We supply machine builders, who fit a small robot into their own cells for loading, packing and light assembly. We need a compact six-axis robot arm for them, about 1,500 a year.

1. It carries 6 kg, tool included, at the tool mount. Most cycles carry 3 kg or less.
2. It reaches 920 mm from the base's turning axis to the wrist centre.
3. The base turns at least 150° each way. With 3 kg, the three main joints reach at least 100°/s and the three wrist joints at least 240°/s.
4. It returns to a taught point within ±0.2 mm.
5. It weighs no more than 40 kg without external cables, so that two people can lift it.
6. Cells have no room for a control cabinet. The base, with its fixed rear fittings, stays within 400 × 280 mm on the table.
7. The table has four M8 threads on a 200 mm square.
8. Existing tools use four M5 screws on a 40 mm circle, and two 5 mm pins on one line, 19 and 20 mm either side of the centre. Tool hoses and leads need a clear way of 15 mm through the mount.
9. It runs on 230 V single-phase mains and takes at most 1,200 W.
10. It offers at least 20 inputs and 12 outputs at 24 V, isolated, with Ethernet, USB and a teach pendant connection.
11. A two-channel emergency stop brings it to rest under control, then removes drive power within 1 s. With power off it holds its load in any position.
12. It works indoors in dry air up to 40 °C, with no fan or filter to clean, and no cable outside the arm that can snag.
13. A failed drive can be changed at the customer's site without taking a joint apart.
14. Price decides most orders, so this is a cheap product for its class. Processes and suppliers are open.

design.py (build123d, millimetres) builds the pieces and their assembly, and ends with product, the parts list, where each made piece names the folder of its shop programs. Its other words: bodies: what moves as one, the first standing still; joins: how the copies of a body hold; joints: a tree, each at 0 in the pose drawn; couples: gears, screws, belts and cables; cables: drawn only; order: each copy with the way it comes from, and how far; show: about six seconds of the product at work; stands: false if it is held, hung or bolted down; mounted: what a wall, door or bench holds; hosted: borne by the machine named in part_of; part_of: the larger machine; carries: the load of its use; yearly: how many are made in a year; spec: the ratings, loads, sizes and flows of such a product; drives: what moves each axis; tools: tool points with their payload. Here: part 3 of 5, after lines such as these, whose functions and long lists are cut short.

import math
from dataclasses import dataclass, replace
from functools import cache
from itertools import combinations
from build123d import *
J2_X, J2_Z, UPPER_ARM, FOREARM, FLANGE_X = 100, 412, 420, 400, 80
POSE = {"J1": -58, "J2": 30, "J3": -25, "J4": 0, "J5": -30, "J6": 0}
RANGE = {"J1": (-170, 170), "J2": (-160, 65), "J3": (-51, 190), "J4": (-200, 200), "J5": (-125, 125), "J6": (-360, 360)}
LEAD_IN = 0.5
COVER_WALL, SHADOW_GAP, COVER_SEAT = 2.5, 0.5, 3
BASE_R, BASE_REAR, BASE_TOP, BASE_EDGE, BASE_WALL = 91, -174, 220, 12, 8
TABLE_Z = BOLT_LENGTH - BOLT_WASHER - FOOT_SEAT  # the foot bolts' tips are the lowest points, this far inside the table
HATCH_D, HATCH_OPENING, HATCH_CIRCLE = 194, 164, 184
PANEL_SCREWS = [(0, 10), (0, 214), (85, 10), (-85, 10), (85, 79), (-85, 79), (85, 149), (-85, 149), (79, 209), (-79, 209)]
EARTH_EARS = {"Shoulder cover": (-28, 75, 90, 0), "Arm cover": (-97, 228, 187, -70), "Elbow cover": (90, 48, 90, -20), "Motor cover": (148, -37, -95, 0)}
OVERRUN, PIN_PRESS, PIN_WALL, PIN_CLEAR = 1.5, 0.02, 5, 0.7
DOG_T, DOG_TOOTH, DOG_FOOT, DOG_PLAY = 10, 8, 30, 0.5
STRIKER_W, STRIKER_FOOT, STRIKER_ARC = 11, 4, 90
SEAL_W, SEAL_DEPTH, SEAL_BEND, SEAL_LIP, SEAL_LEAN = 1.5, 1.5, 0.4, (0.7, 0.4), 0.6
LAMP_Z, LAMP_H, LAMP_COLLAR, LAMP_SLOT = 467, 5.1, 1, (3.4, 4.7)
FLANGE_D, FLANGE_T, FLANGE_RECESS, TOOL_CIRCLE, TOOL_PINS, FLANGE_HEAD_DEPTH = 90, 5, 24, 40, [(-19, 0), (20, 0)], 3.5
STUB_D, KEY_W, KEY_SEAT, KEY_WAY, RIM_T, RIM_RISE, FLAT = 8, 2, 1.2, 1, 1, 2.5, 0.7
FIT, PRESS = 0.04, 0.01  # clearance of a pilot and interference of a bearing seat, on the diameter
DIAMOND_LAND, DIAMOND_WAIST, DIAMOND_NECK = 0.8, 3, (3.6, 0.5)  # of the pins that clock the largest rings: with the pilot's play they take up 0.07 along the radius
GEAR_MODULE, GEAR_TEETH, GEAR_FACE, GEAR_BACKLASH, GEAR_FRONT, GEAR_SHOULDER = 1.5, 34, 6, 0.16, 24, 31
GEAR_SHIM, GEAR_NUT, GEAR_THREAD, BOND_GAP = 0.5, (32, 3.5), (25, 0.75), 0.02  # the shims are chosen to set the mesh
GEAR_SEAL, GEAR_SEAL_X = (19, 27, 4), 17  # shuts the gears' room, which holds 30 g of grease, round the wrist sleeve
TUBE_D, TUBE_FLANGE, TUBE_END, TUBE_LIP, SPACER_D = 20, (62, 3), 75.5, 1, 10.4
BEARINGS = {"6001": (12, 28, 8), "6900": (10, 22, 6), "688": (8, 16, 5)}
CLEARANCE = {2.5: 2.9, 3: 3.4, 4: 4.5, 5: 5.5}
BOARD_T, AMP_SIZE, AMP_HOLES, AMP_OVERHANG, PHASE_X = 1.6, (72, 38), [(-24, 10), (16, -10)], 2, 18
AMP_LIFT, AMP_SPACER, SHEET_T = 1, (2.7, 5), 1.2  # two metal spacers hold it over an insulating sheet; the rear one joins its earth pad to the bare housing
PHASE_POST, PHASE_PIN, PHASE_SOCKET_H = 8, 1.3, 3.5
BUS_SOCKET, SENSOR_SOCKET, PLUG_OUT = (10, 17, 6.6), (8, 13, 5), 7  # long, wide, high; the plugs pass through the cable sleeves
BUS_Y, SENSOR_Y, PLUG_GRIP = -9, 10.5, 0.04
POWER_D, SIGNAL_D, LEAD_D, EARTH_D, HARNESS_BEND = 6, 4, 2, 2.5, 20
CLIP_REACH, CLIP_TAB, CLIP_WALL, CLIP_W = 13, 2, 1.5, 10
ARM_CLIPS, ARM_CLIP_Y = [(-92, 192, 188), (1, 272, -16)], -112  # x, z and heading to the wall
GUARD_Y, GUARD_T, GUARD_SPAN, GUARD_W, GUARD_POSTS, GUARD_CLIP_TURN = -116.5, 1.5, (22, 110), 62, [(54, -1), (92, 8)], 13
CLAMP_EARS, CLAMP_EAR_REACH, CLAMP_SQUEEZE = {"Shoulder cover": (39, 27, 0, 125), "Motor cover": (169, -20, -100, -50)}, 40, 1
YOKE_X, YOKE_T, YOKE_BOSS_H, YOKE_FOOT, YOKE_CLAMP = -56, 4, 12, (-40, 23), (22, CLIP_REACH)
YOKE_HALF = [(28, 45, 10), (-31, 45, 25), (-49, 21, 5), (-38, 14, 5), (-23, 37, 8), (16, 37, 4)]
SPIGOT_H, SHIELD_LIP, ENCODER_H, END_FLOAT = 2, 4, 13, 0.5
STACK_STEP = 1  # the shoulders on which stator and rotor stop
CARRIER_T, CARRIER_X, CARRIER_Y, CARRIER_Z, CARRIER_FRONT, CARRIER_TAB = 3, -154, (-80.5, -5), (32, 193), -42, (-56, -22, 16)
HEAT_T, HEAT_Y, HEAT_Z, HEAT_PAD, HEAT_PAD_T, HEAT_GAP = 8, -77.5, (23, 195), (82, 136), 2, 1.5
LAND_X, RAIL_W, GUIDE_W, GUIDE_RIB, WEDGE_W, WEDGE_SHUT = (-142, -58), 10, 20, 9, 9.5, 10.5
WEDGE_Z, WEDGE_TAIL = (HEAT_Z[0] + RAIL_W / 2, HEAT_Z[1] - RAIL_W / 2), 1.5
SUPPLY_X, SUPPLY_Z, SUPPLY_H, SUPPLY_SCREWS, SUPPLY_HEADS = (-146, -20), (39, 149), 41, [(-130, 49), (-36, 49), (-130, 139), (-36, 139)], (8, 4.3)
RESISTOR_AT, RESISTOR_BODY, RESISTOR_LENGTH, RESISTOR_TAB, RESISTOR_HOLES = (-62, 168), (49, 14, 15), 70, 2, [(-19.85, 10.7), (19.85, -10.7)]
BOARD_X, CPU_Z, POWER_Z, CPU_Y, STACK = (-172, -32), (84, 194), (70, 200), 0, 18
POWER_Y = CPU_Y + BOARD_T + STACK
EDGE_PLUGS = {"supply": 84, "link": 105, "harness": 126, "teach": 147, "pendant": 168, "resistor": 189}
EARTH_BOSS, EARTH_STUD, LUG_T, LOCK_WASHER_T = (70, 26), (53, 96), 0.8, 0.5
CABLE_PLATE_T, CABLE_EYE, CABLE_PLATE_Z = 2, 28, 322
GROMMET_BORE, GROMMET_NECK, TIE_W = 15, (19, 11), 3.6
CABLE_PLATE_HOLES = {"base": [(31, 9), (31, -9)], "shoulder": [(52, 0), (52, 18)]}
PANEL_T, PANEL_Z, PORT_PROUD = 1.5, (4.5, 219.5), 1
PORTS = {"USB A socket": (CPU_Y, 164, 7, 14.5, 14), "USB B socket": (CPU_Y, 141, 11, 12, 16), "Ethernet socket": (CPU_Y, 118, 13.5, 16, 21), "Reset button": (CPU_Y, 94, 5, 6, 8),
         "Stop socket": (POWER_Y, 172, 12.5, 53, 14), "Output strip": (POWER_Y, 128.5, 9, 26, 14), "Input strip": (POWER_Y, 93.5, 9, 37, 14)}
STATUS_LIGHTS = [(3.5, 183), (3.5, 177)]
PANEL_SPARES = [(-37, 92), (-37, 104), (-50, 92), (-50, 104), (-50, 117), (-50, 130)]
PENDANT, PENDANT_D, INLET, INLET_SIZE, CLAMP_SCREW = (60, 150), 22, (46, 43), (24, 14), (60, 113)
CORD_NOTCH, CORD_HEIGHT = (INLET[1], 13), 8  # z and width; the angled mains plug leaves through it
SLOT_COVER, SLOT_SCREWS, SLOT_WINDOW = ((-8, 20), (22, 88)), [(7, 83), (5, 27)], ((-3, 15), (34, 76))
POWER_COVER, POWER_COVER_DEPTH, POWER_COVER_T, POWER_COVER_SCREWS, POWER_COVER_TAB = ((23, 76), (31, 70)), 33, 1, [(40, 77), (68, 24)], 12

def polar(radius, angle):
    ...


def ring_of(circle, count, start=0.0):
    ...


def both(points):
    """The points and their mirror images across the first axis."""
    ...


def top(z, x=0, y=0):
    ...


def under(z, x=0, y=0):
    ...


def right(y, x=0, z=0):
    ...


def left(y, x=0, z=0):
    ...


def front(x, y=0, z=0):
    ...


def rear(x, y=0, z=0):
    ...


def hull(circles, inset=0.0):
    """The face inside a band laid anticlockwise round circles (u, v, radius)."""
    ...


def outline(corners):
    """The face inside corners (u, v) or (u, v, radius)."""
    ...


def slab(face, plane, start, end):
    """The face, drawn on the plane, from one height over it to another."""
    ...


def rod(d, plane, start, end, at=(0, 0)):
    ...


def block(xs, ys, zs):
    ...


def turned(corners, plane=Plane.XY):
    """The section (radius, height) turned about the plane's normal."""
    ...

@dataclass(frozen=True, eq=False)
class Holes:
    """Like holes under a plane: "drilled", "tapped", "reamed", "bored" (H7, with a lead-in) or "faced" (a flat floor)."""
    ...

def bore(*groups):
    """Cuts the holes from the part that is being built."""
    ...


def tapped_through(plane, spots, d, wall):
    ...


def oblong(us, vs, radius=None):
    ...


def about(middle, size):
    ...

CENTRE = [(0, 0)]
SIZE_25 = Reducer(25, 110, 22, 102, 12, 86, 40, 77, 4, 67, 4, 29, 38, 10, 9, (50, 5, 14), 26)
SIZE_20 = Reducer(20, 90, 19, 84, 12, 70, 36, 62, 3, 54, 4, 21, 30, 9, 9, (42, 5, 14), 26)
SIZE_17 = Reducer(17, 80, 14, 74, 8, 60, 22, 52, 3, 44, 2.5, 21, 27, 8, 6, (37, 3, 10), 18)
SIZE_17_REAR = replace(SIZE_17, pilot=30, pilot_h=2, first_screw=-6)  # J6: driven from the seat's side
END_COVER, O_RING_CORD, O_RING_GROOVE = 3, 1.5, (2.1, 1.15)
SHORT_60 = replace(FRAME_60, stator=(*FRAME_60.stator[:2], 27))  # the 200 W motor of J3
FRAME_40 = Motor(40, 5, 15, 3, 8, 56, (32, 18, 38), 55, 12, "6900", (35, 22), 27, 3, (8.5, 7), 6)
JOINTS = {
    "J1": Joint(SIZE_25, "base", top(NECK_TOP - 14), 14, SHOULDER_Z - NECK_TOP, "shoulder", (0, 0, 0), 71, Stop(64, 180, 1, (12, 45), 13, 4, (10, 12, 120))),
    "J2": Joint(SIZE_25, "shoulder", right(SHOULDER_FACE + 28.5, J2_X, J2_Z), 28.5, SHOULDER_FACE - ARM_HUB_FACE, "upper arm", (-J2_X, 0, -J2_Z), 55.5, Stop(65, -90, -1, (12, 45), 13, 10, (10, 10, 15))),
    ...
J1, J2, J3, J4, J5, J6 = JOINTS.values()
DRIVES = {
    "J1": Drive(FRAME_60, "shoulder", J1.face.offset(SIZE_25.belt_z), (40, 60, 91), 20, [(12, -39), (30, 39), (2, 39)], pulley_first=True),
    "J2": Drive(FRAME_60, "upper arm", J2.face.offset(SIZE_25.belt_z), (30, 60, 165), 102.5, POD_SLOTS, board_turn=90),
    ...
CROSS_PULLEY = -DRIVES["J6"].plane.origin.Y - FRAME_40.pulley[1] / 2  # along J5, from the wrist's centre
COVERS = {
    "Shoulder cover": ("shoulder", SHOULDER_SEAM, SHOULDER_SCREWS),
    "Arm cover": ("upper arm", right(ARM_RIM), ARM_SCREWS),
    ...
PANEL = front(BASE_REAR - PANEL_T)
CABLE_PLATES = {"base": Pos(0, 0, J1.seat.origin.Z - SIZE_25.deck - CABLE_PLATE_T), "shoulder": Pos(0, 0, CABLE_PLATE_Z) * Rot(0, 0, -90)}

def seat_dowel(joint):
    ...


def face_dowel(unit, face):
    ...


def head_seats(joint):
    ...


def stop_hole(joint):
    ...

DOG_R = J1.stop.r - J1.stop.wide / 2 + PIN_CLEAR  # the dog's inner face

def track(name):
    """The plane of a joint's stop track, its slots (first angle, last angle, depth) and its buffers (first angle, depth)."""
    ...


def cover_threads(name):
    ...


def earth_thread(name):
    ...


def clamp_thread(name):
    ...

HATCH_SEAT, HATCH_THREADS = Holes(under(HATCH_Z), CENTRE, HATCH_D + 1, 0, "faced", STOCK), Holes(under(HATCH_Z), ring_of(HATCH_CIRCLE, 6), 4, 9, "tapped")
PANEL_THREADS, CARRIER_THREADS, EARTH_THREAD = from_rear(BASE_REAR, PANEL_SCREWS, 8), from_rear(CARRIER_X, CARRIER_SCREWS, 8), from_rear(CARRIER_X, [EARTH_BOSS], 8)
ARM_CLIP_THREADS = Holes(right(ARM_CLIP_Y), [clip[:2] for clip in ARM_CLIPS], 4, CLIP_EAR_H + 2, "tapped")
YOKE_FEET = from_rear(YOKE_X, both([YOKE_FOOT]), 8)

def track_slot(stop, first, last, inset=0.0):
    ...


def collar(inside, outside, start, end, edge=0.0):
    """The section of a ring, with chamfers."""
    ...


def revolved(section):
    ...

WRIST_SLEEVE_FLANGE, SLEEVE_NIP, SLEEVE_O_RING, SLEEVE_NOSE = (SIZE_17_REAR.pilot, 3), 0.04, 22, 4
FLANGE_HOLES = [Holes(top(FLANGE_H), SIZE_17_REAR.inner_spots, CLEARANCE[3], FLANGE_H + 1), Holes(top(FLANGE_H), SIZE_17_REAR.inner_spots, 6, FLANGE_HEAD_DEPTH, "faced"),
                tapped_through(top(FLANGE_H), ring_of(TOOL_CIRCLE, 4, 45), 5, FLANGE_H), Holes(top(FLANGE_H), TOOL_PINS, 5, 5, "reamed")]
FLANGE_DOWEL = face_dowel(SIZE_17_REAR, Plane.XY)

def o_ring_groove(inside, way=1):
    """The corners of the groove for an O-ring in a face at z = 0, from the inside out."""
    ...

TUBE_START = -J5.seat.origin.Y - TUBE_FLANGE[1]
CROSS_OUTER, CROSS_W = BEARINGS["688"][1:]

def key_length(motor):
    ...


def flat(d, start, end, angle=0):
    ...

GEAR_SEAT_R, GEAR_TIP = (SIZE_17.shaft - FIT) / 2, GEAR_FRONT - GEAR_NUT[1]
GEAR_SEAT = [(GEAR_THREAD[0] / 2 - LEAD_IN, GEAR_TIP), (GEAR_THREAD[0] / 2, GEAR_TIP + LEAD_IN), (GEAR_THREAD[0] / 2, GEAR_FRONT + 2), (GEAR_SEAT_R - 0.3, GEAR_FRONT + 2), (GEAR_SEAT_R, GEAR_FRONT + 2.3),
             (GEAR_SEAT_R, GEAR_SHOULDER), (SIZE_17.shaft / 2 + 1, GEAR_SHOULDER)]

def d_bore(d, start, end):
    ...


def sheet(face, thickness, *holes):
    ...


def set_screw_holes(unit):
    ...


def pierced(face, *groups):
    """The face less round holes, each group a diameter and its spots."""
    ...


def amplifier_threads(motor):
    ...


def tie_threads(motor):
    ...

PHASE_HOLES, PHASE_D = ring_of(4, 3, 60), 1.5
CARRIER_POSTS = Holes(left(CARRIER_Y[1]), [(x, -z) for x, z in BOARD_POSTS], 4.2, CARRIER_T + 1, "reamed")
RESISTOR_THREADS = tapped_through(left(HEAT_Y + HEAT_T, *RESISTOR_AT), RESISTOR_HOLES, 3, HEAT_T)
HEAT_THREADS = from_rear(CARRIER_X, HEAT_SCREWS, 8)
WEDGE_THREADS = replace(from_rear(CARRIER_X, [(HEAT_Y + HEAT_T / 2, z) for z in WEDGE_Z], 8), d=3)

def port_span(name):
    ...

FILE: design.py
PANEL_NUTS = Holes(top(PANEL_T), [*SLOT_SCREWS, *POWER_COVER_SCREWS, CLAMP_SCREW], 4.2, PANEL_T + 1)  # for self-clinching nuts M3
PANEL_STUD = Holes(top(PANEL_T), [EARTH_STUD], 4, PANEL_T + 1)


def panel_outline():
    half, (z0, z1) = BASE_R - 0.5, PANEL_Z
    with BuildSketch() as plate:
        add(outline([(-half, z0, 4), (half, z0, 4), (half, z1, BASE_EDGE), (-half, z1, BASE_EDGE)]))
        for name in PORTS:
            add(oblong(*[(a - 0.4, b + 0.4) for a, b in port_span(name)], 0.5), mode=Mode.SUBTRACT)
        add([oblong(*SLOT_WINDOW, 1), oblong(*[about(middle, size + 0.3) for middle, size in zip(INLET, INLET_SIZE)])], mode=Mode.SUBTRACT)
    return pierced(plate.face(), (CLEARANCE[4], PANEL_SCREWS), (PENDANT_D + 0.4, [PENDANT]), (3, STATUS_LIGHTS + PANEL_SPARES))


@cache
def make_connector_plate():
    return sheet(panel_outline(), PANEL_T, PANEL_NUTS, PANEL_STUD)


def slot_cover_outline():
    return pierced(oblong(*SLOT_COVER, 2), (CLEARANCE[3], SLOT_SCREWS))


@cache
def make_slot_cover():
    return sheet(slot_cover_outline(), POWER_COVER_T)


@cache
def make_power_cover():
    """A folded box over the mains plug; it stands on the panel's outer face, z = 0."""
    (u0, u1), (v0, v1) = POWER_COVER
    t, lid = POWER_COVER_T, -POWER_COVER_DEPTH
    with BuildPart() as hood:
        across = outline([(u0, 0), (u0, lid, 2 * t), (u1, lid, 2 * t), (u1, 0), (u1 - t, 0), (u1 - t, lid + t, t), (u0 + t, lid + t, t), (u0 + t, 0)])
        add(slab(across, Plane.XZ, 3 * t - v1, -3 * t - v0))
        foot0, foot1 = v0 - POWER_COVER_TAB, v1 + POWER_COVER_TAB
        along = outline([(foot0, 0), (foot0, -t), (v0, -t, t), (v0, lid, 2 * t), (v1, lid, 2 * t), (v1, -t, t), (foot1, -t), (foot1, 0),
                         (v1 - t, 0, 2 * t), (v1 - t, lid + t, t), (v0 + t, lid + t, t), (v0 + t, 0, 2 * t)])
        add(slab(along, Plane.YZ, u0 + 3 * t, u1 - 3 * t))
        add(block((u0, POWER_COVER_SCREWS[0][0] - 5), (v1 - 2 * t, foot1), (-3 * t, 0)), mode=Mode.SUBTRACT)  # clears the input strip
        add(slab(hull([(CORD_NOTCH[0], h, CORD_NOTCH[1] / 2) for h in (-CORD_HEIGHT, 5)]), Plane.YZ, u1 - 2 * t, u1 + t), mode=Mode.SUBTRACT)
        bore(Holes(Plane.XY, POWER_COVER_SCREWS, CLEARANCE[3], 2 * t))
    return hood.part


def bottom_outline():
    return pierced(Face(Wire.make_circle(HATCH_D / 2)), (CLEARANCE[4], HATCH_THREADS.spots))


@cache
def make_bottom_plate():
    return sheet(bottom_outline(), PANEL_T)


def cable_plate_outline():
    spots = [spot for pair in CABLE_PLATE_HOLES.values() for spot in pair]
    return pierced(hull([(0, 0, CABLE_EYE / 2 + 5), (*spots[1], 6.5), (*spots[2], 6.5), (*spots[3], 6.5)]), (CABLE_EYE, CENTRE), (CLEARANCE[4], spots))


@cache
def make_cable_plate():
    return sheet(cable_plate_outline(), CABLE_PLATE_T)


YOKE_THREADS = tapped_through(under(0), both([YOKE_CLAMP]), 4, YOKE_T)


def yoke_outline():
    return pierced(outline(YOKE_HALF + [(y, -z, r) for y, z, r in reversed(YOKE_HALF)]), (CLEARANCE[4], both([YOKE_FOOT])))


@cache
def make_cable_yoke():
    return sheet(yoke_outline(), YOKE_T, YOKE_THREADS)


def guard_outline():
    return pierced(oblong(GUARD_SPAN, about(0, GUARD_W), 6), (CLEARANCE[4], GUARD_POSTS))


@cache
def make_belt_guard():
    return sheet(guard_outline(), GUARD_T)


def dog_outline():
    foot, tooth, low = DOG_FOOT / 2, DOG_TOOTH / 2, J1.stop.buffer[1] - DOG_PLAY
    high = low + J1.stop.deep + J1.gap  # the shoulder runs just over the tooth, and keeps the dog in its pocket
    half = [(foot, 0, 1), (foot, low, 1), (tooth, low, 1), (tooth, high, 1)]
    return outline(half + [(-u, v, r) for u, v, r in reversed(half)])


@cache
def make_stop_dog():
    return sheet(dog_outline(), DOG_T)


STRIKER_SCREWS = Holes(top(STRIKER_FOOT), SIZE_20.outer_spots[1:5], CLEARANCE[3], STRIKER_FOOT + 1)
STRIKER_DOWEL = Holes(under(0), [polar(J3.stop.r, -J3.stop.angle)], SIZE_20.dowel[0] - PIN_PRESS, SIZE_20.dowel[1] / 2, "reamed")


def striker_outline():
    return track_slot(J3.stop, *about(J3.stop.angle, STRIKER_ARC), (J3.stop.wide - STRIKER_W) / 2)


@cache
def make_striker():
    wide, high = J3.stop.pin
    with BuildPart() as striker:
        with BuildSketch():
            add(striker_outline())
        extrude(amount=high, dir=(0, 0, 1))
        add([block((side * wide / 2, side * SIZE_20.outer), (0, SIZE_20.outer), (STRIKER_FOOT, high)) for side in (1, -1)], mode=Mode.SUBTRACT)
        bore(STRIKER_SCREWS, STRIKER_DOWEL)
    return striker.part


# ---------------------------------------------------------------- bought parts, modelled to their sizes
# Cap screws are class 12.9. All but the cover and earth screws go in with thread locker, which also seals the holes that are tapped through.
# Wave washers are drawn flat at their fitted height, and bearings without their balls

HEADS = {"ISO4762": {2.5: (4.5, 2.5, 2), 3: (5.5, 3, 2.5), 4: (7, 4, 3), 8: (13, 8, 6)}, "ISO7380": {3: (5.7, 1.65, 2), 4: (7.6, 2.2, 2.5)}, "ISO4026": {3: (3, 0, 1.5), 4: (4, 0, 2)}}


@cache
def make_screw(standard, d, length):
    across, high, key = HEADS[standard][d]
    r, tip = across / 2, [(0, -length), (0.38 * d, -length), (d / 2, 0.12 * d - length), (d / 2, 0)]
    head = {"ISO4762": [(r, 0), (r, 0.9 * high), (0.9 * r, high)], "ISO7380": [(r, 0), (r, 0.15 * high), (0.8 * r, 0.6 * high), (0.45 * r, high)], "ISO4026": []}[standard]
    with BuildPart() as screw:
        add(revolved([*tip, *head, (0, high)]))
        with BuildSketch(top(high)):
            RegularPolygon(key / 2, 6, major_radius=False)
        extrude(amount=-0.6 * key, mode=Mode.SUBTRACT)
    return screw.part


@cache
def make_washer(inside, outside, thickness):
    return revolved(collar(inside, outside, 0, thickness))


@cache
def make_bearing_ring(name, inner):
    d, outer, width = BEARINGS[name]
    race = d + 0.32 * (outer - d) + 0.1 * (not inner)
    balls = [(race / 2, 0.4 * width), (race / 2 - width / 10, width / 2), (race / 2, 0.6 * width)]
    section = collar(d, race, 0, width, 0.3) if inner else collar(race, outer, 0, width, 0.3)
    return revolved(section[:4] + balls + section[4:] if inner else section + balls[::-1])


@cache
def make_key(motor):
    with BuildPart() as key:
        with BuildSketch(front(STUB_D / 2 - KEY_SEAT)):
            SlotOverall(key_length(motor), KEY_W, rotation=90)
        extrude(amount=KEY_W)
    return key.part


def raceway(unit, play):
    r, z = unit.inner / 2 + play, (END_COVER + unit.outer_h) / 2
    return [(r, z - 3), (r + 3, z), (r, z + 3)]


def outer_holes(unit):
    return Holes(top(unit.outer_h), unit.outer_spots, CLEARANCE[unit.thread], unit.outer_h + 1)


def outer_dowel_hole(unit):
    return Holes(top(unit.outer_h), unit.outer_dowel, unit.dowel[0] + PIN_PRESS, unit.outer_h + 1)


@cache
def make_flexspline(unit):
    r, rim = (unit.outer - FIT) / 2, unit.height - 4
    with BuildPart() as hat:
        add(revolved([(unit.shaft / 2 + 1.03, 0), *o_ring_groove(unit.o_ring), (r - LEAD_IN, 0), (r, LEAD_IN), (r, END_COVER),
                      (unit.mesh_r, END_COVER), (unit.mesh_r, rim), (unit.mesh_r - 0.6, rim), (unit.mesh_r - 0.6, END_COVER), (unit.shaft / 2 + 1.03, END_COVER)]))
        bore(outer_holes(unit), outer_dowel_hole(unit))
    return hat.part


@cache
def make_outer_ring(unit):
    inside, outside = unit.inner / 2 + 0.03, (unit.outer - FIT) / 2
    with BuildPart() as ring:
        add(revolved([(inside, END_COVER), *raceway(unit, 0.03), (inside, unit.outer_h), (outside, unit.outer_h), (outside, END_COVER)]))
        bore(outer_holes(unit), outer_dowel_hole(unit))
    return ring.part


@cache
def make_inner_ring(unit):
    section = collar(2 * unit.mesh_r + 3, unit.inner, END_COVER + 1, unit.outer_h + 1)
    return revolved(section[:2] + raceway(unit, 0) + section[2:])


def spline_threads(unit):
    return Holes(top(unit.height), unit.inner_spots, unit.thread, min(10, unit.height - unit.outer_h - 1))


@cache
def make_circular_spline(unit):
    low, r, pilot, high = unit.outer_h + 1, unit.inner / 2, (unit.pilot - FIT) / 2, unit.height + unit.pilot_h
    way = unit.hollow / 2 if unit is SIZE_17_REAR else unit.shaft / 2 + 1.03
    with BuildPart() as spline:
        add(revolved([(unit.mesh_r + 0.1, low), (r, low), (r, unit.height), (pilot, unit.height), (pilot, high - LEAD_IN), (pilot - LEAD_IN, high), (way, high), (way, unit.height - 3), (unit.mesh_r + 0.1, unit.height - 3)]))
        bore(spline_threads(unit), Holes(top(unit.height), unit.inner_dowel, unit.dowel[0] + PIN_PRESS, unit.dowel[1] / 2 + 0.5))
    return spline.part


@cache
def make_wave_generator(unit):
    way, seat, journal, cam = unit.hollow / 2, (unit.shaft - FIT) / 2, unit.shaft / 2 + 1, unit.mesh_r - 0.65
    middle = [(journal, unit.height - 11), (cam, unit.height - 11), (cam, unit.height - 3.1), (journal, unit.height - 3.1)]
    thrust = [(journal, END_COVER + 0.1), (journal + 2, END_COVER + 0.1), (journal + 2, END_COVER + 2), (journal, END_COVER + 2)]
    if unit is SIZE_17_REAR:
        end, shoulder = GEAR_TIP - J6.seat.origin.X, GEAR_SHOULDER - J6.seat.origin.X
        section, angles = [(way, end), *[(r, z - J6.seat.origin.X) for r, z in GEAR_SEAT], *thrust, *middle[:3], (way, unit.height - 3.1)], [0]
    else:
        end, shoulder = unit.height + unit.pulley_end, unit.height + unit.hub[1]
        section, angles = [(way, 0.5), (journal, 0.5), *thrust, *middle, (journal, shoulder), (seat, shoulder), (seat, end - LEAD_IN), (seat - LEAD_IN, end), (way, end)], [0, 90]
    with BuildPart() as generator:
        add(revolved(section))
        add([flat(unit.shaft, shoulder, end, angle) for angle in angles], mode=Mode.SUBTRACT)
    return generator.part


@cache
def make_o_ring(inside):
    with BuildPart() as ring:
        Torus((inside + O_RING_CORD) / 2, O_RING_CORD / 2)
    return ring.part


@cache
def make_face_seal(joint):
    """The lip is drawn unbent."""
    inside, outside, high, (root, tip) = joint.seal_r, joint.seal_r + SEAL_W, joint.gap + SEAL_BEND, SEAL_LIP
    edge = inside + SEAL_LEAN * high
    return revolved([(inside, -SEAL_DEPTH), (outside, -SEAL_DEPTH), (outside, 0), (inside + root, 0), (edge + tip, high), (edge, high), (inside, 0)])


@cache
def make_pin(d, length):
    return revolved([(0, 0), *collar(0, d, 0, length, min(d / 10, LEAD_IN))[2:6], (0, length)])


@cache
def make_diamond_pin(d, length):
    """Its head bears on two lands, along x, so it clocks a ring and leaves the centring to the pilot."""
    lands = [(d / 2, -DIAMOND_LAND / 2), (d / 2, DIAMOND_LAND / 2), (0, DIAMOND_WAIST / 2)]
    with BuildPart() as pin:
        add(make_pin(d, length))
        with BuildSketch(top(length / 2)):
            Circle(d)
            add(outline(lands + [(-u, -v) for u, v in lands]), mode=Mode.SUBTRACT)
        extrude(amount=length, mode=Mode.SUBTRACT)
        with BuildSketch(top(length / 2)):  # the grinding relief between shank and head
            Circle(d)
            Circle(DIAMOND_NECK[0] / 2, mode=Mode.SUBTRACT)
        extrude(amount=DIAMOND_NECK[1], mode=Mode.SUBTRACT)
    return pin.part


@cache
def make_stop_buffer(stop):
    side, height, length = stop.buffer
    with BuildPart() as strip:
        with BuildSketch(Plane.XZ):
            add(oblong(about(stop.r, side), (0, height)))
        revolve(axis=Axis.Z, revolution_arc=stop.turn(length))
    return strip.part


@cache
def make_stop_block(stop):
    """A straight block, on a chord of its track."""
    side, height, length = stop.buffer
    with BuildPart() as pad:
        with BuildSketch() as outline:
            with PolarLocations(math.sqrt(stop.r ** 2 - (length / 2) ** 2), 1, stop.turn(length / 2)):
                Rectangle(side, length)
            chamfer(outline.vertices(), LEAD_IN)
        extrude(amount=height)
    return pad.part


@cache
def make_stator(motor):
    """The winding ends in three pins on a moulded post, which plug into the amplifier."""
    (outside, inside, stack), middle = (size / 2 for size in motor.stator), sum(motor.stack) / 2
    head = outside - STACK_STEP - 0.5
    turns = [(outside - FIT / 2, stack), (head, stack), (head, stack + 6, 2), (inside + 1, stack + 6, 2), (inside + 1, stack), (inside, stack)]
    with BuildPart() as stator:
        add(turned(turns + [(c[0], -c[1], *c[2:]) for c in reversed(turns)], top(middle)))
        add(rod(PHASE_POST - 0.2, motor.board, head - 3 - motor.side / 2 - AMP_LIFT, -0.2, (PHASE_X, 0)))
        add([rod(PHASE_PIN, motor.board, -1, BOARD_T + PHASE_SOCKET_H, (PHASE_X + x, y)) for x, y in PHASE_HOLES])
    return stator.part


@cache
def make_phase_socket():
    return sheet(pierced(Face(Wire.make_circle(PHASE_POST / 2)), (PHASE_PIN - PLUG_GRIP, PHASE_HOLES)), PHASE_SOCKET_H)


@cache
def make_rotor(motor):
    return revolved(collar(motor.core + FIT, motor.stator[1] - 0.8, *motor.stack, 0.3))


BRAKE_DISC = 4, 8  # from the brake's front face


def rear_holes(motor):
    return Holes(Plane.XY, ring_of(motor.rear_circle, 2, 90), CLEARANCE[2.5], 30)


@cache
def make_brake(motor):
    (d, length), pilot, room = motor.brake, (BEARINGS[motor.bearing][1] - 5 - FIT) / 2, motor.rear_circle / 2 - 2.5
    near, far = -BRAKE_DISC[0] + 0.1, -BRAKE_DISC[1] - 0.1
    with BuildPart() as brake:
        add(revolved([(5, 1.5), (pilot - 0.3, 1.5), (pilot, 1.2), (pilot, 0), (d / 2, 0), (d / 2, -length), (8, -length), (8, 2 - length), (5, 2 - length), (5, far), (room, far), (room, near), (5, near)]))
        bore(rear_holes(motor))
    return brake.part


@cache
def make_brake_disc(motor):
    with BuildPart() as disc:
        add(rod(motor.rear_circle - 6, under(0), *BRAKE_DISC))
        add(d_bore(STUB_D, -10, 0), mode=Mode.SUBTRACT)
    return disc.part


@cache
def make_encoder(motor):
    r = motor.rear_circle / 2 + 3.5
    with BuildPart() as encoder:
        add(revolved([(0, -7), (6.5, -7), (6.5, 1.5), (7.68, 1.5), (7.98, 1.2), (7.98, 0), (r, 0), (r, -ENCODER_H, 1), (0, -ENCODER_H)]))
        bore(rear_holes(motor))
    return encoder.part


@cache
def make_encoder_hub():
    with BuildPart() as hub:
        add(rod(12, Plane.XY, -6.5, -0.5))
        add(d_bore(STUB_D, -5, 0), mode=Mode.SUBTRACT)
    return hub.part


def plug_tongue(size):
    """The keyed part of a plug; the socket's mouth is at x = 0, the board at z = 0."""
    long, wide, high = size
    return slab(outline([(1 - wide / 2, 1), (wide / 2 - 1, 1), (wide / 2 - 1, high - 2), (wide / 2 - 2, high - 1), (1 - wide / 2, high - 1)]), Plane.YZ, 3 - long, 0)


@cache
def make_socket(size, mouths=1):
    long, wide, high = size
    with BuildPart() as socket:
        Box(long, wide, mouths * high, align=(Align.MAX, Align.CENTER, Align.MIN))
        add([Pos(0, 0, k * high) * plug_tongue(size) for k in range(mouths)], mode=Mode.SUBTRACT)
    return socket.part


@cache
def make_plug(size):
    long, wide, high = size
    with BuildPart() as plug:
        add(block((0, PLUG_OUT), about(0, wide - 1.8), (0.3, high - 0.3)))
        add(plug_tongue((long, wide + PLUG_GRIP, high)))
    return plug.part


@cache
def make_motor_tie(motor):
    """One loop grips the brake, and the other both harnesses just behind their plugs."""
    r, near, middle, wide = motor.brake[0] / 2, motor.board.origin.X - BOARD_T - 0.3, EARTH_D / 2 - BUS_Y, POWER_D + SIGNAL_D + EARTH_D
    far = near - BUS_SOCKET[2] - POWER_D
    with BuildPart() as tie:
        with BuildSketch():
            Circle(r + 1)
            add([oblong((near, -r / 2), about(-BUS_Y, 6)), oblong((far - 1, near + 1), about(middle, wide + 2), 2)])
            Circle(r - PIN_PRESS, mode=Mode.SUBTRACT)
            add(oblong((far, near), about(middle, wide), 1), mode=Mode.SUBTRACT)
        extrude(amount=TIE_W, dir=(0, 0, -1))
    return tie.part


@cache
def make_port(name):
    """A socket on a board's rear edge, in the panel's frame."""
    (u0, u1), (v0, v1) = spans = port_span(name)
    middle = (u0 + u1) / 2, (v0 + v1) / 2
    with BuildPart() as port:
        add(block(*spans, (-PORT_PROUD, PORTS[name][4])))
        with BuildSketch(top(-PORT_PROUD, *middle)):
            if name == "Reset button":
                Circle(1.7)
            elif name == "Stop socket":
                add(outline([(-4, -18, 2), (4, -19.5, 2), (4, 19.5, 2), (-4, 18, 2)]))  # D-sub 25 shell
                with GridLocations(1, 47, 1, 2):
                    RegularPolygon(2.5, 6)
            elif name.endswith("strip"):
                with GridLocations(4, 2.5, 2, int((v1 - v0) / 2.5)):
                    Rectangle(2.4, 1.7)
            else:
                Rectangle(u1 - u0 - 2, v1 - v0 - 2.2)
        raised = name in ("Reset button", "Stop socket")
        extrude(amount=-3 if raised else 9, mode=Mode.ADD if raised else Mode.SUBTRACT)
    return port.part


@cache
def make_pendant_socket():
    with BuildPart() as socket:
        with BuildSketch():
            RegularPolygon(14, 6, major_radius=False, rotation=30)
        extrude(amount=-3)
        add([rod(PENDANT_D, Plane.XY, 0, 14), rod(20, Plane.XY, -14, -3)])
    return socket.part


@cache
def make_pendant_nut():
    with BuildPart() as nut:
        with BuildSketch():
            RegularPolygon(13, 6, major_radius=False)
            Circle(PENDANT_D / 2, mode=Mode.SUBTRACT)
        extrude(amount=3)
    return nut.part


@cache
def make_bypass_plug():
    return revolved([(0, -14), (10, -14), (10, -4), (12.5, -4), (12.5, -11), (12, -11), (12, -50, 2), (0, -50)])


@cache
def make_mains_inlet():
    wide, high = INLET_SIZE
    with BuildPart() as inlet:
        add([block(about(0, wide), about(0, high), (0, 22)), block(about(0, wide + 4), about(0, high + 4), (-PANEL_T, 0))])
        add([slab(outline([(side * wide / 2, PANEL_T + 0.1), (side * (wide / 2 + 0.6), PANEL_T + 0.1), (side * wide / 2, 7)]), Plane.XZ, -4, 4) for side in (1, -1)])
        add(mains_tongue(0), mode=Mode.SUBTRACT)
    return inlet.part


def mains_tongue(grip):
    """The keyed part of the mains plug, with the sleeves for the inlet's three pins."""
    x, y = ((size - 3 + grip) / 2 for size in INLET_SIZE)
    return slab(outline([(-x, -y), (x, -y), (x, y - 3), (x - 3, y), (-x, y)]), Plane.XY, -PANEL_T, 14) - [rod(2.4, Plane.XY, 4, 14, (u, 0)) for u in (-7, 0, 7)]


@cache
def make_mains_plug():
    wide, high = INLET_SIZE
    with BuildPart() as plug:
        add([mains_tongue(PLUG_GRIP), slab(oblong(about(0, wide + 2), about(0, high + 2), 2), Plane.XY, -2 * CORD_HEIGHT, -PANEL_T)])
        add(rod(CORD_NOTCH[1] - 1, front(0, 0, -CORD_HEIGHT), 0, POWER_COVER[0][1] - INLET[0] + 2))  # the cord's boot
    return plug.part


@cache
def make_clip(d, screw, squeeze=0):
    """A P-clip; its loop lies along x."""
    r = d / 2 + CLIP_WALL
    with BuildPart() as clip:
        with BuildSketch(Plane.YZ):
            with Locations((CLIP_REACH, r)):
                Circle(r)
            add(oblong((-CLIP_W / 2, CLIP_REACH), (0, CLIP_TAB)))
            with Locations((CLIP_REACH, r)):
                Circle((d - squeeze) / 2, mode=Mode.SUBTRACT)
        extrude(amount=CLIP_W / 2, both=True)
        bore(Holes(top(CLIP_TAB), CENTRE, CLEARANCE[screw], CLIP_TAB + 1))
    return clip.part


SUPPLY_THREADS = Holes(right(HEAT_Y + HEAT_T), SUPPLY_SCREWS, 4, 7)
SUPPLY_Y = HEAT_Y + HEAT_T + SUPPLY_H / 2
SUPPLY_TERMINALS = {"mains": 72, "bus": 120}


@cache
def make_wedge_clamp():
    """Drawn tight: its screw, along x, has pushed the second and the fourth wedge out from the others. Its tail is screwed to the plate's edge."""
    long, lift = LAND_X[1] - LAND_X[0], GUIDE_W - HEAT_T - WEDGE_SHUT
    ramp = lambda k, y: long * k / 5 + (-1) ** k * (y - (WEDGE_SHUT + lift) / 2) * (0 < k < 5)
    screw, edge = rear(0, (WEDGE_SHUT + lift) / 2), CARRIER_X - LAND_X[0]
    with BuildPart() as clamp:
        with BuildSketch():
            for k in range(5):
                low, high = lift * (k % 2), lift * (k % 2) + WEDGE_SHUT
                add(outline([(ramp(k, low), low), (ramp(k + 1, low), low), (ramp(k + 1, high), high), (ramp(k, high), high)]))
            add([oblong((edge, 1), (0, WEDGE_TAIL)), oblong((edge - WEDGE_TAIL, edge), (-HEAT_T, WEDGE_TAIL))])
        extrude(amount=WEDGE_W / 2, both=True)
        bore(Holes(front(edge, -HEAT_T / 2), CENTRE, CLEARANCE[3], WEDGE_TAIL + 1))
        add(screw * make_screw("ISO4762", 4, 10))
    return clamp.part


@cache
def make_power_supply():
    with BuildPart() as supply:
        add(block(SUPPLY_X, about(SUPPLY_Y, SUPPLY_H), SUPPLY_Z))
        add([block((SUPPLY_X[1], SUPPLY_X[1] + 10), about(SUPPLY_Y, 14), about(z, 28)) for z in SUPPLY_TERMINALS.values()])
        bore(SUPPLY_THREADS)
    return supply.part


@cache
def make_board_spacer():
    with BuildPart() as spacer:
        with BuildSketch():
            RegularPolygon(2.5, 6, major_radius=False)
        extrude(amount=STACK)
        add(rod(3, Plane.XY, -6, 0))
        bore(Holes(top(STACK), CENTRE, 3, 7))
    return spacer.part


@cache
def make_grommet():
    r, t, way, (neck, high) = CABLE_EYE / 2, CABLE_PLATE_T, GROMMET_BORE / 2, GROMMET_NECK
    return revolved([(way, -2.5), (r - 0.5, -2.5), (r + 0.9, 0), (r + 0.3, 0), (r + 0.3, t), (r + 2.5, t), (r + 2.5, t + 2, 1), (neck / 2, t + 2), (neck / 2, t + high), (way, t + high)])


@cache
def make_cable_tie():
    r = GROMMET_NECK[0] / 2 - 0.3  # drawn tight, it closes the slit neck on the harness
    with BuildPart() as tie:
        add(revolved(collar(2 * r, 2 * r + 2.4, 0, TIE_W)))
        add(block((r + 0.6, r + 5), about(0, 5), (-0.8, TIE_W + 0.8)))
    return tie.part


@cache
def make_brake_resistor():
    long, wide, high = RESISTOR_BODY
    with BuildPart() as resistor:
        add([block(about(0, long), about(0, wide), (0, high)), rod(4, front(0, 0, high / 2), *about(0, RESISTOR_LENGTH))])
        add([block(about(x, 9), (0, math.copysign(wide, y)), (0, RESISTOR_TAB)) for x, y in RESISTOR_HOLES])
        bore(Holes(top(RESISTOR_TAB), RESISTOR_HOLES, 3.2, RESISTOR_TAB + 1))
    return resistor.part


@cache
def make_clinch_nut():
    return revolved([(1.5, -0.9), (PANEL_NUTS.d / 2, -0.9), (PANEL_NUTS.d / 2, 0), *collar(3, 6.3, 0, 1.5)[1:]])


@cache
def make_earth_stud():
    return revolved([(0, 0), (PANEL_STUD.d / 2, 0), (PANEL_STUD.d / 2, 9.5), (1.55, 10), (0, 10)])


@cache
def make_earth_nut():
    with BuildPart() as nut:
        with BuildSketch():
            RegularPolygon(3.5, 6, major_radius=False)
            Circle(PANEL_STUD.d / 2, mode=Mode.SUBTRACT)
        extrude(amount=3.2)
    return nut.part


@cache
def make_earth_lug():
    return sheet(pierced(hull([(0, 0, 4), (11, 0, 2)]), (4.3, CENTRE)), LUG_T)


@cache
def make_lamp():
    with BuildPart() as lamp:
        add(revolved([(0, 0), (1.9, 0), (1.9, LAMP_COLLAR), (1.5, LAMP_COLLAR), (1.5, LAMP_H, 1.4), (0, LAMP_H)]))
        Box(3, 0.5, 4, align=(Align.CENTER, Align.CENTER, Align.MAX))
    return lamp.part


# ---------------------------------------------------------------- places, bodies, joins and order of assembly

LINKS = ["base", "shoulder", "upper arm", "elbow", "forearm", "wrist", "flange"]
AXES = {"J1": ((0, 0, 0), (0, 0, 1)), "J2": ((J2_X, 0, J2_Z), (0, -1, 0)), "J3": ((0, 0, UPPER_ARM), (0, -1, 0)),
        "J4": ((0, 0, 0), (1, 0, 0)), "J5": ((FOREARM, 0, 0), (0, -1, 0)), "J6": ((0, 0, 0), (1, 0, 0))}
FRAME = {"base": Pos(0, 0, TABLE_Z) * Rot(0, 0, -90)}
for parent, child, (axis_name, (centre_at, way)) in zip(LINKS, LINKS[1:], AXES.items()):
    FRAME[child] = FRAME[parent] * Pos(*centre_at) * Rot(*(POSE[axis_name] * part for part in way))

PLACES, BODIES, JOINS, HINGES, COUPLES, CABLES = {}, {link: [] for link in LINKS}, [], [], [], []
FLIP = Rot(180, 0, 0)
REDUCTION = {"J1": 100, "J2": 100, "J3": 100, "J4": 50, "J5": 50, "J6": 80}
SPEED = {"J1": 183.7, "J2": 122.5, "J3": 118.8, "J4": 271.4, "J5": 296.8, "J6": 296.8}
# Rated and peak N m: the motor (0.95, 0.64 or 0.32 N m, three times that at peak) through belt and reducer at 72%, or the reducer's own limit if that is less.
TORQUE = {"J1": (100, 204), "J2": (135, 204), "J3": (64, 107), "J4": (18, 23), "J5": (18, 23), "J6": (17, 29)}


def on(link, plane=Plane.XY):
    return FRAME[link] * plane.location


def toward(place, way=(0, 0, 1)):
    return list((place * Pos(*way)).position - place.position)

def copy_of(piece, body, place):
    PLACES.setdefault(piece, []).append(place)
    BODIES.setdefault(body, []).append(f"{piece}-{len(PLACES[piece])}")
    return BODIES[body][-1]


def put(copies, place, travel, way=(0, 0, 1)):
    return {"put": [copies] if isinstance(copies, str) else copies, "from": toward(place, way), "travel": travel}


def aside(name, steps, place, travel, way=(0, 0, 1)):
    return [{"group": name, "steps": steps}, put("@" + name, place, travel, way)]


def fit(piece, body, places, travel=30):
    """Copies that go in along their own axes."""
    return put([copy_of(piece, body, place) for place in places], places[0], travel)


def screws(piece, body, frame, holes, grip, washer=False, clear=3):
    """Screws into the holes through so much grip."""
    under_head = [fit("Washer M4", body, [frame * place for place in holes.places(grip)], 12)] if washer else []
    return [*under_head, fit(piece, body, [frame * place for place in holes.places(grip + 0.8 * washer)], int(piece.rpartition("x")[2]) + clear)]


def hinge(name, parent, child, place, **more):
    HINGES.append({"name": name, "type": "hinge", "on": parent, "moves": child, "at": list(place.position), "axis": toward(place), **more})


DOWN = (0, 0, -1)


def bearing(name, fixed, turning, place):
    return [copy_of(f"Bearing {name} inner", turning, place), copy_of(f"Bearing {name} outer", fixed, place)]


def keyed_pulley(teeth, motor, body, place):
    """A pulley between two rims on a shaft's end: the pulley's copy, and the steps."""
    width = motor.pulley[1]
    steps = [fit(f"Pulley rim {teeth}", body, [place * Pos(0, 0, -RIM_T)], 16), put(copy_of(f"Key {key_length(motor)}", body, place * Pos(0, 0, width / 2)), place, 8, (1, 0, 0)),
             fit(f"Motor pulley {teeth}", body, [place], 16), fit(f"Pulley rim {teeth}", body, [place * Pos(0, 0, width)], 6),
             fit("End washer", body, [place * Pos(0, 0, width + RIM_T)], 6), fit("Button screw M3x6", body, [place * Pos(0, 0, width + RIM_T + 1)], 10)]
    return steps[2]["put"][0], steps


def socket_and_plug(kind, link, board, place, plugs=None):
    """The steps that solder a socket on a board, and that push its plugs in."""
    socket = copy_of(f"{kind} socket", link, place)
    plugs = [copy_of(plug, link, place * Pos(0, 0, k * BUS_SOCKET[2])) for k, plug in enumerate(plugs or [f"{kind} plug"])]
    JOINS.extend([[socket, board, "solder"], *[[plug, socket, "press"] for plug in plugs]])
    return put(socket, place, 10), put(plugs, place, 9, (1, 0, 0))


def amplifier_socket(drive, y):
    return drive.body * drive.motor.board.location * Pos(AMP_SIZE[0] / 2, y, BOARD_T)


def motor_unit(name, driven_body, driven_pulley):
    """Builds a motor unit aside, screws it into its link and lays its belt."""
    drive = DRIVES[name]
    motor, link, turning, size = drive.motor, drive.link, f"{name} motor", drive.motor.side
    at, plate, kit = FRAME[link] * drive.body, FRAME[link] * drive.plate, f"{size} short" if motor is SHORT_60 else size
    middle, back, board = at * Pos(0, 0, sum(motor.stack) / 2), at * Pos(0, 0, -motor.length), at * motor.board.location
    tail = back * Pos(0, 0, -motor.brake[1])
    housing, stator = copy_of(f"Motor housing {kit}", link, at), copy_of(f"Stator {kit}", link, at)
    shaft, rotor = copy_of(f"Motor shaft {size}", turning, at), copy_of(f"Rotor {kit}", turning, at)
    first, last = bearing(motor.bearing, link, turning, at * Pos(0, 0, -SHIELD_LIP) * FLIP), bearing(motor.bearing, link, turning, back * Pos(0, 0, SHIELD_LIP + END_FLOAT))
    brake = [copy_of(f"Brake {kit}", link, back), copy_of(f"Brake disc {kit}", turning, back)]
    encoder = [copy_of(f"Encoder {size}", link, tail), copy_of(f"Encoder hub {size}", turning, tail)]
    amplifier, phases = copy_of("Amplifier board", link, board), copy_of("Phase socket", link, board * Pos(PHASE_X, 0, BOARD_T))
    tie = copy_of(f"Motor tie {size}", link, back * Pos(0, 0, -AMP_OVERHANG - PLUG_OUT - 1))
    JOINS.extend([[stator, housing, "glue"], [rotor, shaft, "glue"], [first[0], shaft, "press"], [last[0], shaft, "press"], [encoder[1], shaft, "glue"], [phases, amplifier, "solder"], [tie, brake[0], "tie"]])
    sockets, plugs = zip(socket_and_plug("Twin bus", link, amplifier, FRAME[link] * amplifier_socket(drive, BUS_Y), ["Bus plug", "Bus terminator" if name == "J6" else "Bus plug"]),
                         socket_and_plug("Sensor", link, amplifier, FRAME[link] * amplifier_socket(drive, SENSOR_Y)))
    pulley, pulley_steps = keyed_pulley(drive.teeth[0], motor, turning, at * Pos(0, 0, motor.pulley[0]))
    plate_name = {"J1": "Shoulder", "J2": "Pod", "J3": "Pod", "J4": "Elbow"}.get(name, "Forearm")
    steps = [
        {"put": [housing]}, put(stator, at, 70, DOWN), *aside(f"{name} rotor", [{"put": [shaft]}, put(rotor, at, 90), put(first, at, 45)], at, 115),
        put(copy_of(f"End shield {size}", link, at * FLIP), at, 40), put(last, at, 55, DOWN), put(copy_of(f"Wave washer {size}", link, back * Pos(0, 0, SHIELD_LIP)), at, 45, DOWN),
        put(copy_of(f"End shield {size}", link, back), at, 50, DOWN), fit(f"{plate_name} motor plate", link, [plate]),
        *screws(f"Screw M{motor.thread}x{motor.length + motor.plate}", link, back * FLIP, tie_threads(motor), -motor.plate),
        put(brake, at, 40, DOWN), put(encoder, at, 15, DOWN),
        *screws(f"Screw M2.5x{motor.brake[1] + ENCODER_H + 5}", link, tail * FLIP, rear_holes(motor), ENCODER_H),
        fit("Amplifier thermal sheet", link, [board * Pos(0, 0, -AMP_LIFT)], 10), fit("Amplifier spacer", link, [at * place for place in amplifier_threads(motor).places()], 10),
        *aside(f"{name} amplifier", [{"put": [amplifier]}, *sockets, put(phases, board, 10)], board, 15),
        *screws("Screw M2.5x6", link, at, amplifier_threads(motor), AMP_LIFT + BOARD_T), *plugs, put(tie, at, 40, DOWN), *pulley_steps,
    ]
    JOINS.append([f"Amplifier thermal sheet-{len(PLACES['Amplifier thermal sheet'])}", housing, "glue"])  # self-adhesive
    hinge(turning, link, turning, middle * Rot(180 * drive.pulley_first, 0, 0))
    belt = copy_of(f"{name} belt", link, on(link, drive.plane) * Pos(*polar(drive.centres, drive.angle)) * Rot(0, 0, drive.angle + 180))
    COUPLES.append({"follows": turning, "drive": driven_body, "between": [pulley, driven_pulley], "belt": belt})
    MOTORS[name] = [stator, rotor]
    # A unit that goes in pulley first brings its belt along, hung between the rims; the loop drops over the rimless input pulley. The other belts are slipped on afterwards.
    # Each goes on with the motor slid inward and before the harness is threaded, and is tensioned by sliding the motor back
    belt_on = {"put": [belt], "in_place": "threaded"}
    fitting = aside(f"{name} motor unit", [*steps, belt_on], at, 170, DOWN) if drive.pulley_first else [*aside(f"{name} motor unit", steps, at, 170), belt_on]
    return [*fitting, *screws(f"Screw M4x{drive.screw}", link, FRAME[link], drive.threads, motor.plate, washer=True)]


MOTORS, DRIVEN = {}, {}


def mitre_gear(body, apex):
    """A gear that a ring nut draws onto its shim: the gear's copy, and the steps."""
    copies = [copy_of(piece, body, apex * Pos(0, 0, z)) for piece, z in (("Gear shim", GEAR_SHOULDER - GEAR_SHIM), ("Mitre gear", 0), ("Ring nut", GEAR_TIP))]
    return copies[1], [put(copy, apex, 15, DOWN) for copy in copies]


def seat_reducer(name):
    """Builds a reducer's input aside, and screws the reducer into its seat over the sleeve and the O-ring."""
    joint, turning = JOINTS[name], f"{name} input"
    unit, link, at = joint.reducer, joint.seat_link, on(joint.seat_link, joint.seat)
    size = "17R" if joint is J6 else unit.size
    parts = [copy_of(f"{piece} {size}", body, at) for piece, body in (("Wave generator", turning), ("Flexspline", link), ("Output bearing outer", link))]
    parts += [copy_of(f"{piece} {size}", joint.face_link, on(joint.face_link, joint.face.offset(-unit.height))) for piece in ("Output bearing inner", "Circular spline")]
    parent, child = sorted((link, joint.face_link), key=LINKS.index)
    sense = round(Vector(toward(at)).dot(Vector(toward(FRAME[child], AXES[name][1]))))
    hinge(name, parent, child, at * Pos(0, 0, unit.outer_h / 2) * Rot(90 - 90 * sense, 0, 0), range=[end - POSE[name] for end in RANGE[name]])
    carrier = link if joint is J6 else joint.face_link
    hinge(turning, carrier, turning, at * Pos(0, 0, unit.height / 2))
    ratio = REDUCTION[name] + 1 if joint is J6 else REDUCTION[name] * sense * (1 if carrier == child else -1)
    COUPLES.append({"follows": turning, "drive": name, "ratio": ratio, "between": [parts[0], parts[1] if link == child else parts[4]], "unit": True})
    steps = [fit(f"O-ring {unit.o_ring}", link, [at * Pos(0, 0, 0.58)])]
    if joint is J6:
        DRIVEN["gear"], bench = mitre_gear(turning, on(link, front(0)))
    else:
        face = at * Pos(0, 0, unit.height)
        DRIVEN[name] = copy_of(f"Input pulley {size}", turning, face)
        bench, length = [put(DRIVEN[name], at, 30)], 6
        for holes in set_screw_holes(unit):
            bench += screws(f"Set screw M{holes.d}x{length}", turning, face, holes, length - FLAT - (unit.hub[0] - unit.shaft) / 2)
    if joint not in (J5, J6):
        steps.insert(0, fit(f"Cable sleeve {size}", link, [at], 40))
    free = [spot for spot in unit.outer_spots if joint is not J3 or spot not in STRIKER_SCREWS.spots]
    return [*steps, *aside(f"{name} reducer", [{"put": parts}, *bench], at, 80),
            *screws(f"Screw M{unit.thread}x{unit.outer_h + 2 * unit.thread}", link, at, replace(outer_holes(unit), spots=free), 0)]


def stop_striker():
    at = on("elbow", J3.seat.offset(SIZE_20.outer_h))
    striker = copy_of("Striker", "elbow", at)
    return [*aside("striker", [{"put": [striker]}, pinned("Dowel 3", "elbow", striker, at, STRIKER_DOWEL)], at, 30), *screws("Screw M3x30", "elbow", at, STRIKER_SCREWS, 0)]


def close_joint(joint):
    unit = joint.reducer
    return screws(f"Screw M{unit.thread}x{12 if unit is SIZE_17 else 16}", joint.face_link, FRAME[joint.face_link], head_seats(joint), 0)


def pinned(piece, link, body, frame, hole):
    """Presses a pin to the floor of its hole."""
    step = fit(piece, link, [frame * hole.places(-hole.depth)[0]], hole.depth + 5)
    JOINS.append([step["put"][0], body, "press"])
    return step


def casting(piece, link, seals=(), pins=(), tracks=()):
    """A link's casting with its face seals, dowels, stop pins and buffers."""
    frame = FRAME[link]
    body = copy_of(piece, link, frame)
    steps = [{"put": [body]}]
    for seal, joint in seals:
        steps.append(fit(seal, link, [on(link, joint.seam)], 8))
        JOINS.append([steps[-1]["put"][0], body, "glue"])
    for joint in JOINTS.values():
        dowel = f"Dowel {joint.reducer.thread}"
        if link == joint.seat_link:
            steps.append(pinned("Diamond pin 4" if joint.reducer is SIZE_25 else dowel, link, body, frame, seat_dowel(joint)))
        if link == joint.face_link:
            steps.append(pinned(dowel, link, body, frame, face_dowel(joint.reducer, joint.face)))
    for joint in pins:
        steps.append(pinned(f"Stop pin {joint.stop.pin[0]}", link, body, frame, stop_hole(joint)))
    for name in tracks:
        plane, _, buffers = track(name)
        steps.append(fit(f"{name} buffer", link, [on(link, plane) * Pos(0, 0, -depth) * Rot(0, 0, angle) for angle, depth in buffers]))
        JOINS.extend([strip, body, "glue"] for strip in steps[-1]["put"])
        if name == "J1":
            steps.append(put(copy_of("Stop dog", link, on(link, plane) * front(DOG_R, 0, -buffers[0][1]).location), frame, 30))
    return steps


EARTH_LUGS = {COVERS[name][0]: earth_thread(name).places()[0] * Rot(0, 0, ear[3]) for name, ear in EARTH_EARS.items()}


def earth_terminal(link, seat):
    return [fit(piece, link, [FRAME[link] * seat * Pos(0, 0, height)], 12) for piece, height in (("Earth lug", 0), ("Lock washer", LUG_T), ("Screw M4x6", LUG_T + LOCK_WASHER_T))]


def covered(name):
    link, seam, _ = COVERS[name]
    steps = [put(copy_of(name, link, FRAME[link]), on(link, seam), 90), *screws("Screw M4x10", link, FRAME[link], cover_threads(name), SHADOW_GAP + COVER_SEAT, clear=80)]
    if link == "shoulder":  # cover and screws come in from the left, under the motor pod
        return [{"put": step["put"], "path": [toward(on(link, seam), (0, 0, lift)), toward(FRAME[link], (0, 260, 0))]} for step, lift in zip(steps, (39, 70))]
    return steps


def grommet(link, holder, face, join):
    """It guides the harness through the holder's eye, and lets it twist."""
    guide = copy_of("Grommet", link, face * Pos(0, 0, -CABLE_PLATE_T))
    JOINS.append([guide, holder, join])
    return put(guide, face, 10)


def cable_plate(link):
    """The harness is tied in the shoulder's grommet. In the base it is held by two clips, at the far end of a hanging loop."""
    place = FRAME[link] * CABLE_PLATES[link]
    plate, side = copy_of("Cable plate", link, place), FLIP if link == "base" else Pos(0, 0, CABLE_PLATE_T)
    steps, seats = [put(plate, place * side, 40), grommet(link, plate, place * side, "snap")], [place * Pos(*spot) * side for spot in CABLE_PLATE_HOLES[link]]
    if link == "base":
        return [*steps, fit("Harness clip", link, [seat * Rot(0, 0, -90) for seat in seats], 15), fit("Screw M4x12", link, [seat * Pos(0, 0, CLIP_TAB) for seat in seats], 15)]
    tie = copy_of("Cable tie", link, place * side * Pos(0, 0, GROMMET_NECK[1] - TIE_W - 2) * Rot(0, 0, 180))
    JOINS.append([tie, steps[1]["put"][0], "clamp"])
    return [*steps, put(tie, place, 10), fit("Screw M4x10", link, seats, 15)]


def wrist_front():
    """The seal of the gears' room, the J6 reducer, the sleeve through both, and the tool flange."""
    at, face = on("wrist", front(GEAR_SEAL_X - GEAR_SEAL[2])), on("flange", J6.face)
    seal = fit("Gear seal", "wrist", [at], 70)
    JOINS.append([seal["put"][0], "Wrist-1", "press"])
    reducer, pilot = seat_reducer("J6"), face * Pos(0, 0, SIZE_17_REAR.pilot_h) * FLIP
    sleeve = [{"put": [copy_of("Wrist sleeve", "flange", pilot)]}, fit(f"O-ring {SLEEVE_O_RING}", "flange", [pilot * Pos(0, 0, -O_RING_GROOVE[1] / 2)], 70)]
    flange = copy_of("Tool flange", "flange", face)
    return [seal, *reducer, *aside("wrist sleeve", sleeve, face, 75), *aside("tool flange", [{"put": [flange]}, pinned("Dowel 3", "flange", flange, face, FLANGE_DOWEL)], face, 30),
            *screws("Screw M3x10", "flange", face, FLANGE_HOLES[1], -FLANGE_HEAD_DEPTH)]


def cross_drive():
    """The J6 drive crosses J5 on a shaft in a tube that is fast in the wrist."""
    at, turning = on("wrist", right(0)), "cross shaft"
    tube, shaft = copy_of("Bearing tube", "wrist", at), copy_of("Cross shaft", turning, at * Rot(0, 0, 180 / GEAR_TEETH))
    gear, gear_steps = mitre_gear(turning, PLACES["Cross shaft"][0])
    near, far = bearing("688", "wrist", turning, at * Pos(0, 0, TUBE_START)), bearing("688", "wrist", turning, at * Pos(0, 0, TUBE_END - CROSS_W))
    JOINS.extend([[near[1], tube, "glue"], [far[1], tube, "glue"], [tube, "Wrist-1", "glue"]])  # retaining compound; it also seals the flange under the O-ring
    hinge(turning, "wrist", turning, at * Pos(0, 0, (TUBE_START + TUBE_END) / 2))
    COUPLES.append({"follows": turning, "drive": "J6 input", "ratio": -1, "between": [gear, DRIVEN["gear"]]})
    steps = [{"put": [tube]}, put(far, at, 50, DOWN), put(copy_of("Long spacer", turning, at * Pos(0, 0, TUBE_START + CROSS_W)), at, 50, DOWN), put(near, at, 15, DOWN), put(shaft, at, 65, DOWN), *gear_steps]
    return aside("cross drive", steps, at, 50)


def cross_pulley():
    at = PLACES["Cross shaft"][0]
    spacer = fit("Short spacer", "cross shaft", [at * Pos(0, 0, TUBE_END)], 16)
    DRIVEN["J6"], steps = keyed_pulley(DRIVES["J6"].teeth[1], FRAME_40, "cross shaft", at * Pos(0, 0, CROSS_PULLEY))
    return [spacer, *steps]


def edge_socket(board_y, purpose):
    return left(board_y + BOARD_T, BOARD_X[1], EDGE_PLUGS[purpose]).location


def controller():
    """The controller slides in from the rear, clear of the wall, and is then wedged onto its thermal sheet. The six screws in slots are tightened last."""
    base, up = FRAME["base"], on("base", left(0))
    carrier, processor, power = copy_of("Controller carrier", "base", base), copy_of("Processor board", "base", on("base", left(CPU_Y))), copy_of("Power board", "base", on("base", left(POWER_Y)))
    posts_in = put([copy_of("Standoff", "base", base * place) for place in CARRIER_POSTS.places(-CARRIER_T)], up, 12, DOWN)
    plate = copy_of("Heat plate", "base", base)
    pad_on = fit("Controller thermal sheet", "base", [on("base", right(HEAT_Y, sum(LAND_X) / 2, sum(HEAT_Z) / 2))], 10)
    JOINS.extend([*[[post, carrier, "press"] for post in posts_in["put"]], [pad_on["put"][0], plate, "glue"]])
    boards, plugs = {CPU_Y: [{"put": [processor]}], POWER_Y: [{"put": [power]}]}, []
    for name, (y, *_) in PORTS.items():
        boards[y].append(put(copy_of(name, "base", on("base", PANEL)), up, 20))
        JOINS.append([boards[y][-1]["put"][0], boards[y][0]["put"][0], "solder"])
    for y, purpose in [(CPU_Y, "link"), *[(POWER_Y, purpose) for purpose in EDGE_PLUGS]]:
        socket, plug = socket_and_plug("Bus" if purpose in ("supply", "harness", "resistor") else "Sensor", "base", boards[y][0]["put"][0], base * edge_socket(y, purpose))
        boards[y].append(socket)
        plugs.append(plug)
    hot = [{"put": [plate]}, put(copy_of("Power supply", "base", base), up, 50), *screws("Screw M4x10", "base", base, SUPPLY_THREADS, HEAT_T - SUPPLY_HEADS[1]),
           fit("Brake resistor", "base", [on("base", RESISTOR_THREADS.plane)]), *screws("Button screw M3x8", "base", base, RESISTOR_THREADS, RESISTOR_TAB)]
    steps = [{"put": [carrier]}, posts_in, *aside("heat plate", hot, base, 140, (1, 0, 0)), *screws("Screw M4x10", "base", base, HEAT_THREADS, CARRIER_T, washer=True),
             *aside("processor board", boards[CPU_Y], up, 20), fit("Board spacer", "base", [base * place for place in CARRIER_POSTS.places(CPU_Y + BOARD_T - CARRIER_Y[1])]),
             *aside("power board", boards[POWER_Y], up, 20), *screws("Button screw M3x6", "base", base, CARRIER_POSTS, POWER_Y + BOARD_T - CARRIER_Y[1]), pad_on, *plugs]
    wedges = [copy_of("Wedge clamp", "base", base * Pos(LAND_X[0], HEAT_Y + HEAT_T, z)) for z in WEDGE_Z]
    return [{"group": "controller", "steps": steps}, {"put": ["@controller"], "path": [toward(base, (0, 7, 0)), toward(base, (-190, 0, 0))]}, put(wedges, base, 125, (-1, 0, 0)),
            *screws("Button screw M3x8", "base", base, WEDGE_THREADS, WEDGE_TAIL), *screws("Screw M4x10", "base", base, CARRIER_THREADS, CARRIER_T, washer=True), *earth_terminal("base", EARTH_THREAD.places()[0] * Rot(0, 0, 90))]


def rear_panel():
    at = on("base", PANEL)
    outside = lambda spots, grip: [at * Pos(*spot, -grip) * FLIP for spot in spots]
    plate, inlet, plug = copy_of("Connector plate", "base", at), copy_of("Mains inlet", "base", at * Pos(*INLET)), copy_of("Mains plug", "base", at * Pos(*INLET))
    post = at * Pos(*EARTH_STUD, PANEL_T)
    nuts, stud = fit("Clinch nut", "base", [at * place for place in PANEL_NUTS.places()]), copy_of("Earth stud", "base", post * Pos(0, 0, -PANEL_T))
    JOINS.extend([[inlet, plate, "snap"], [plug, inlet, "press"], *[[copy, plate, "press"] for copy in (*nuts["put"], stud)]])
    earthing = [fit(piece, "base", [post * Pos(0, 0, height) * Rot(0, 0, -90)]) for piece, height in (("Earth lug", 0), ("Lock washer", LUG_T), ("Earth nut", LUG_T + LOCK_WASHER_T))]
    steps = [{"put": [plate]}, nuts, put(stud, at, 15, DOWN), *earthing, put(inlet, at, 30, DOWN), put(copy_of("Pendant socket", "base", at * Pos(*PENDANT)), at, 20, DOWN), fit("Pendant nut", "base", [at * Pos(*PENDANT, PANEL_T)])]
    return [*aside("rear panel", steps, at, 40, DOWN), *screws("Button screw M4x8", "base", FRAME["base"], PANEL_THREADS, PANEL_T),
            put(plug, at, 20, DOWN), put([copy_of("Slot cover", "base", at * Pos(0, 0, -POWER_COVER_T)), copy_of("Power cover", "base", at)], at, 20, DOWN), fit("Cord clamp", "base", outside([CLAMP_SCREW], 0), 20),
            fit("Button screw M3x6", "base", outside(SLOT_SCREWS + POWER_COVER_SCREWS, POWER_COVER_T) + outside([CLAMP_SCREW], CLIP_TAB), 10),
            put(copy_of("Bypass plug", "base", at * Pos(*PENDANT)), at, 20, DOWN)]


def driven_by_belt(name):
    return motor_unit(name, "cross shaft" if name == "J6" else f"{name} input", DRIVEN[name])


YOKE = front(YOKE_X - YOKE_T)
J2_CLAMP, FOREARM_CLAMP = (clamp_thread(name).places()[0] * Rot(0, 0, ear[3]) for name, ear in CLAMP_EARS.items())
J3_CLAMP, J4_CLAMP = (YOKE.location * place for place in YOKE_THREADS.places())


def harness_clamps(link, seats, screw):
    """Each is closed with its joint in the middle of its range, and the harness untwisted."""
    places = [FRAME[link] * seat for seat in seats]
    return [fit("Harness clamp", link, places, 15), fit(screw, link, [place * Pos(0, 0, CLIP_TAB) for place in places], 15)]


def cable_yoke():
    """It follows J4's motor unit, and slips over both lengths of the harness."""
    at = on("elbow", YOKE)
    return [put(copy_of("Cable yoke", "elbow", at), at, 30, DOWN), *screws("Screw M4x10", "elbow", FRAME["elbow"], YOKE_FEET, YOKE_T), *harness_clamps("elbow", [J3_CLAMP, J4_CLAMP], "Screw M4x6")]


ARM_CLIP_SEATS = [place * Rot(0, 0, heading + 90) for place, (_, _, heading) in zip(ARM_CLIP_THREADS.places(), ARM_CLIPS)]
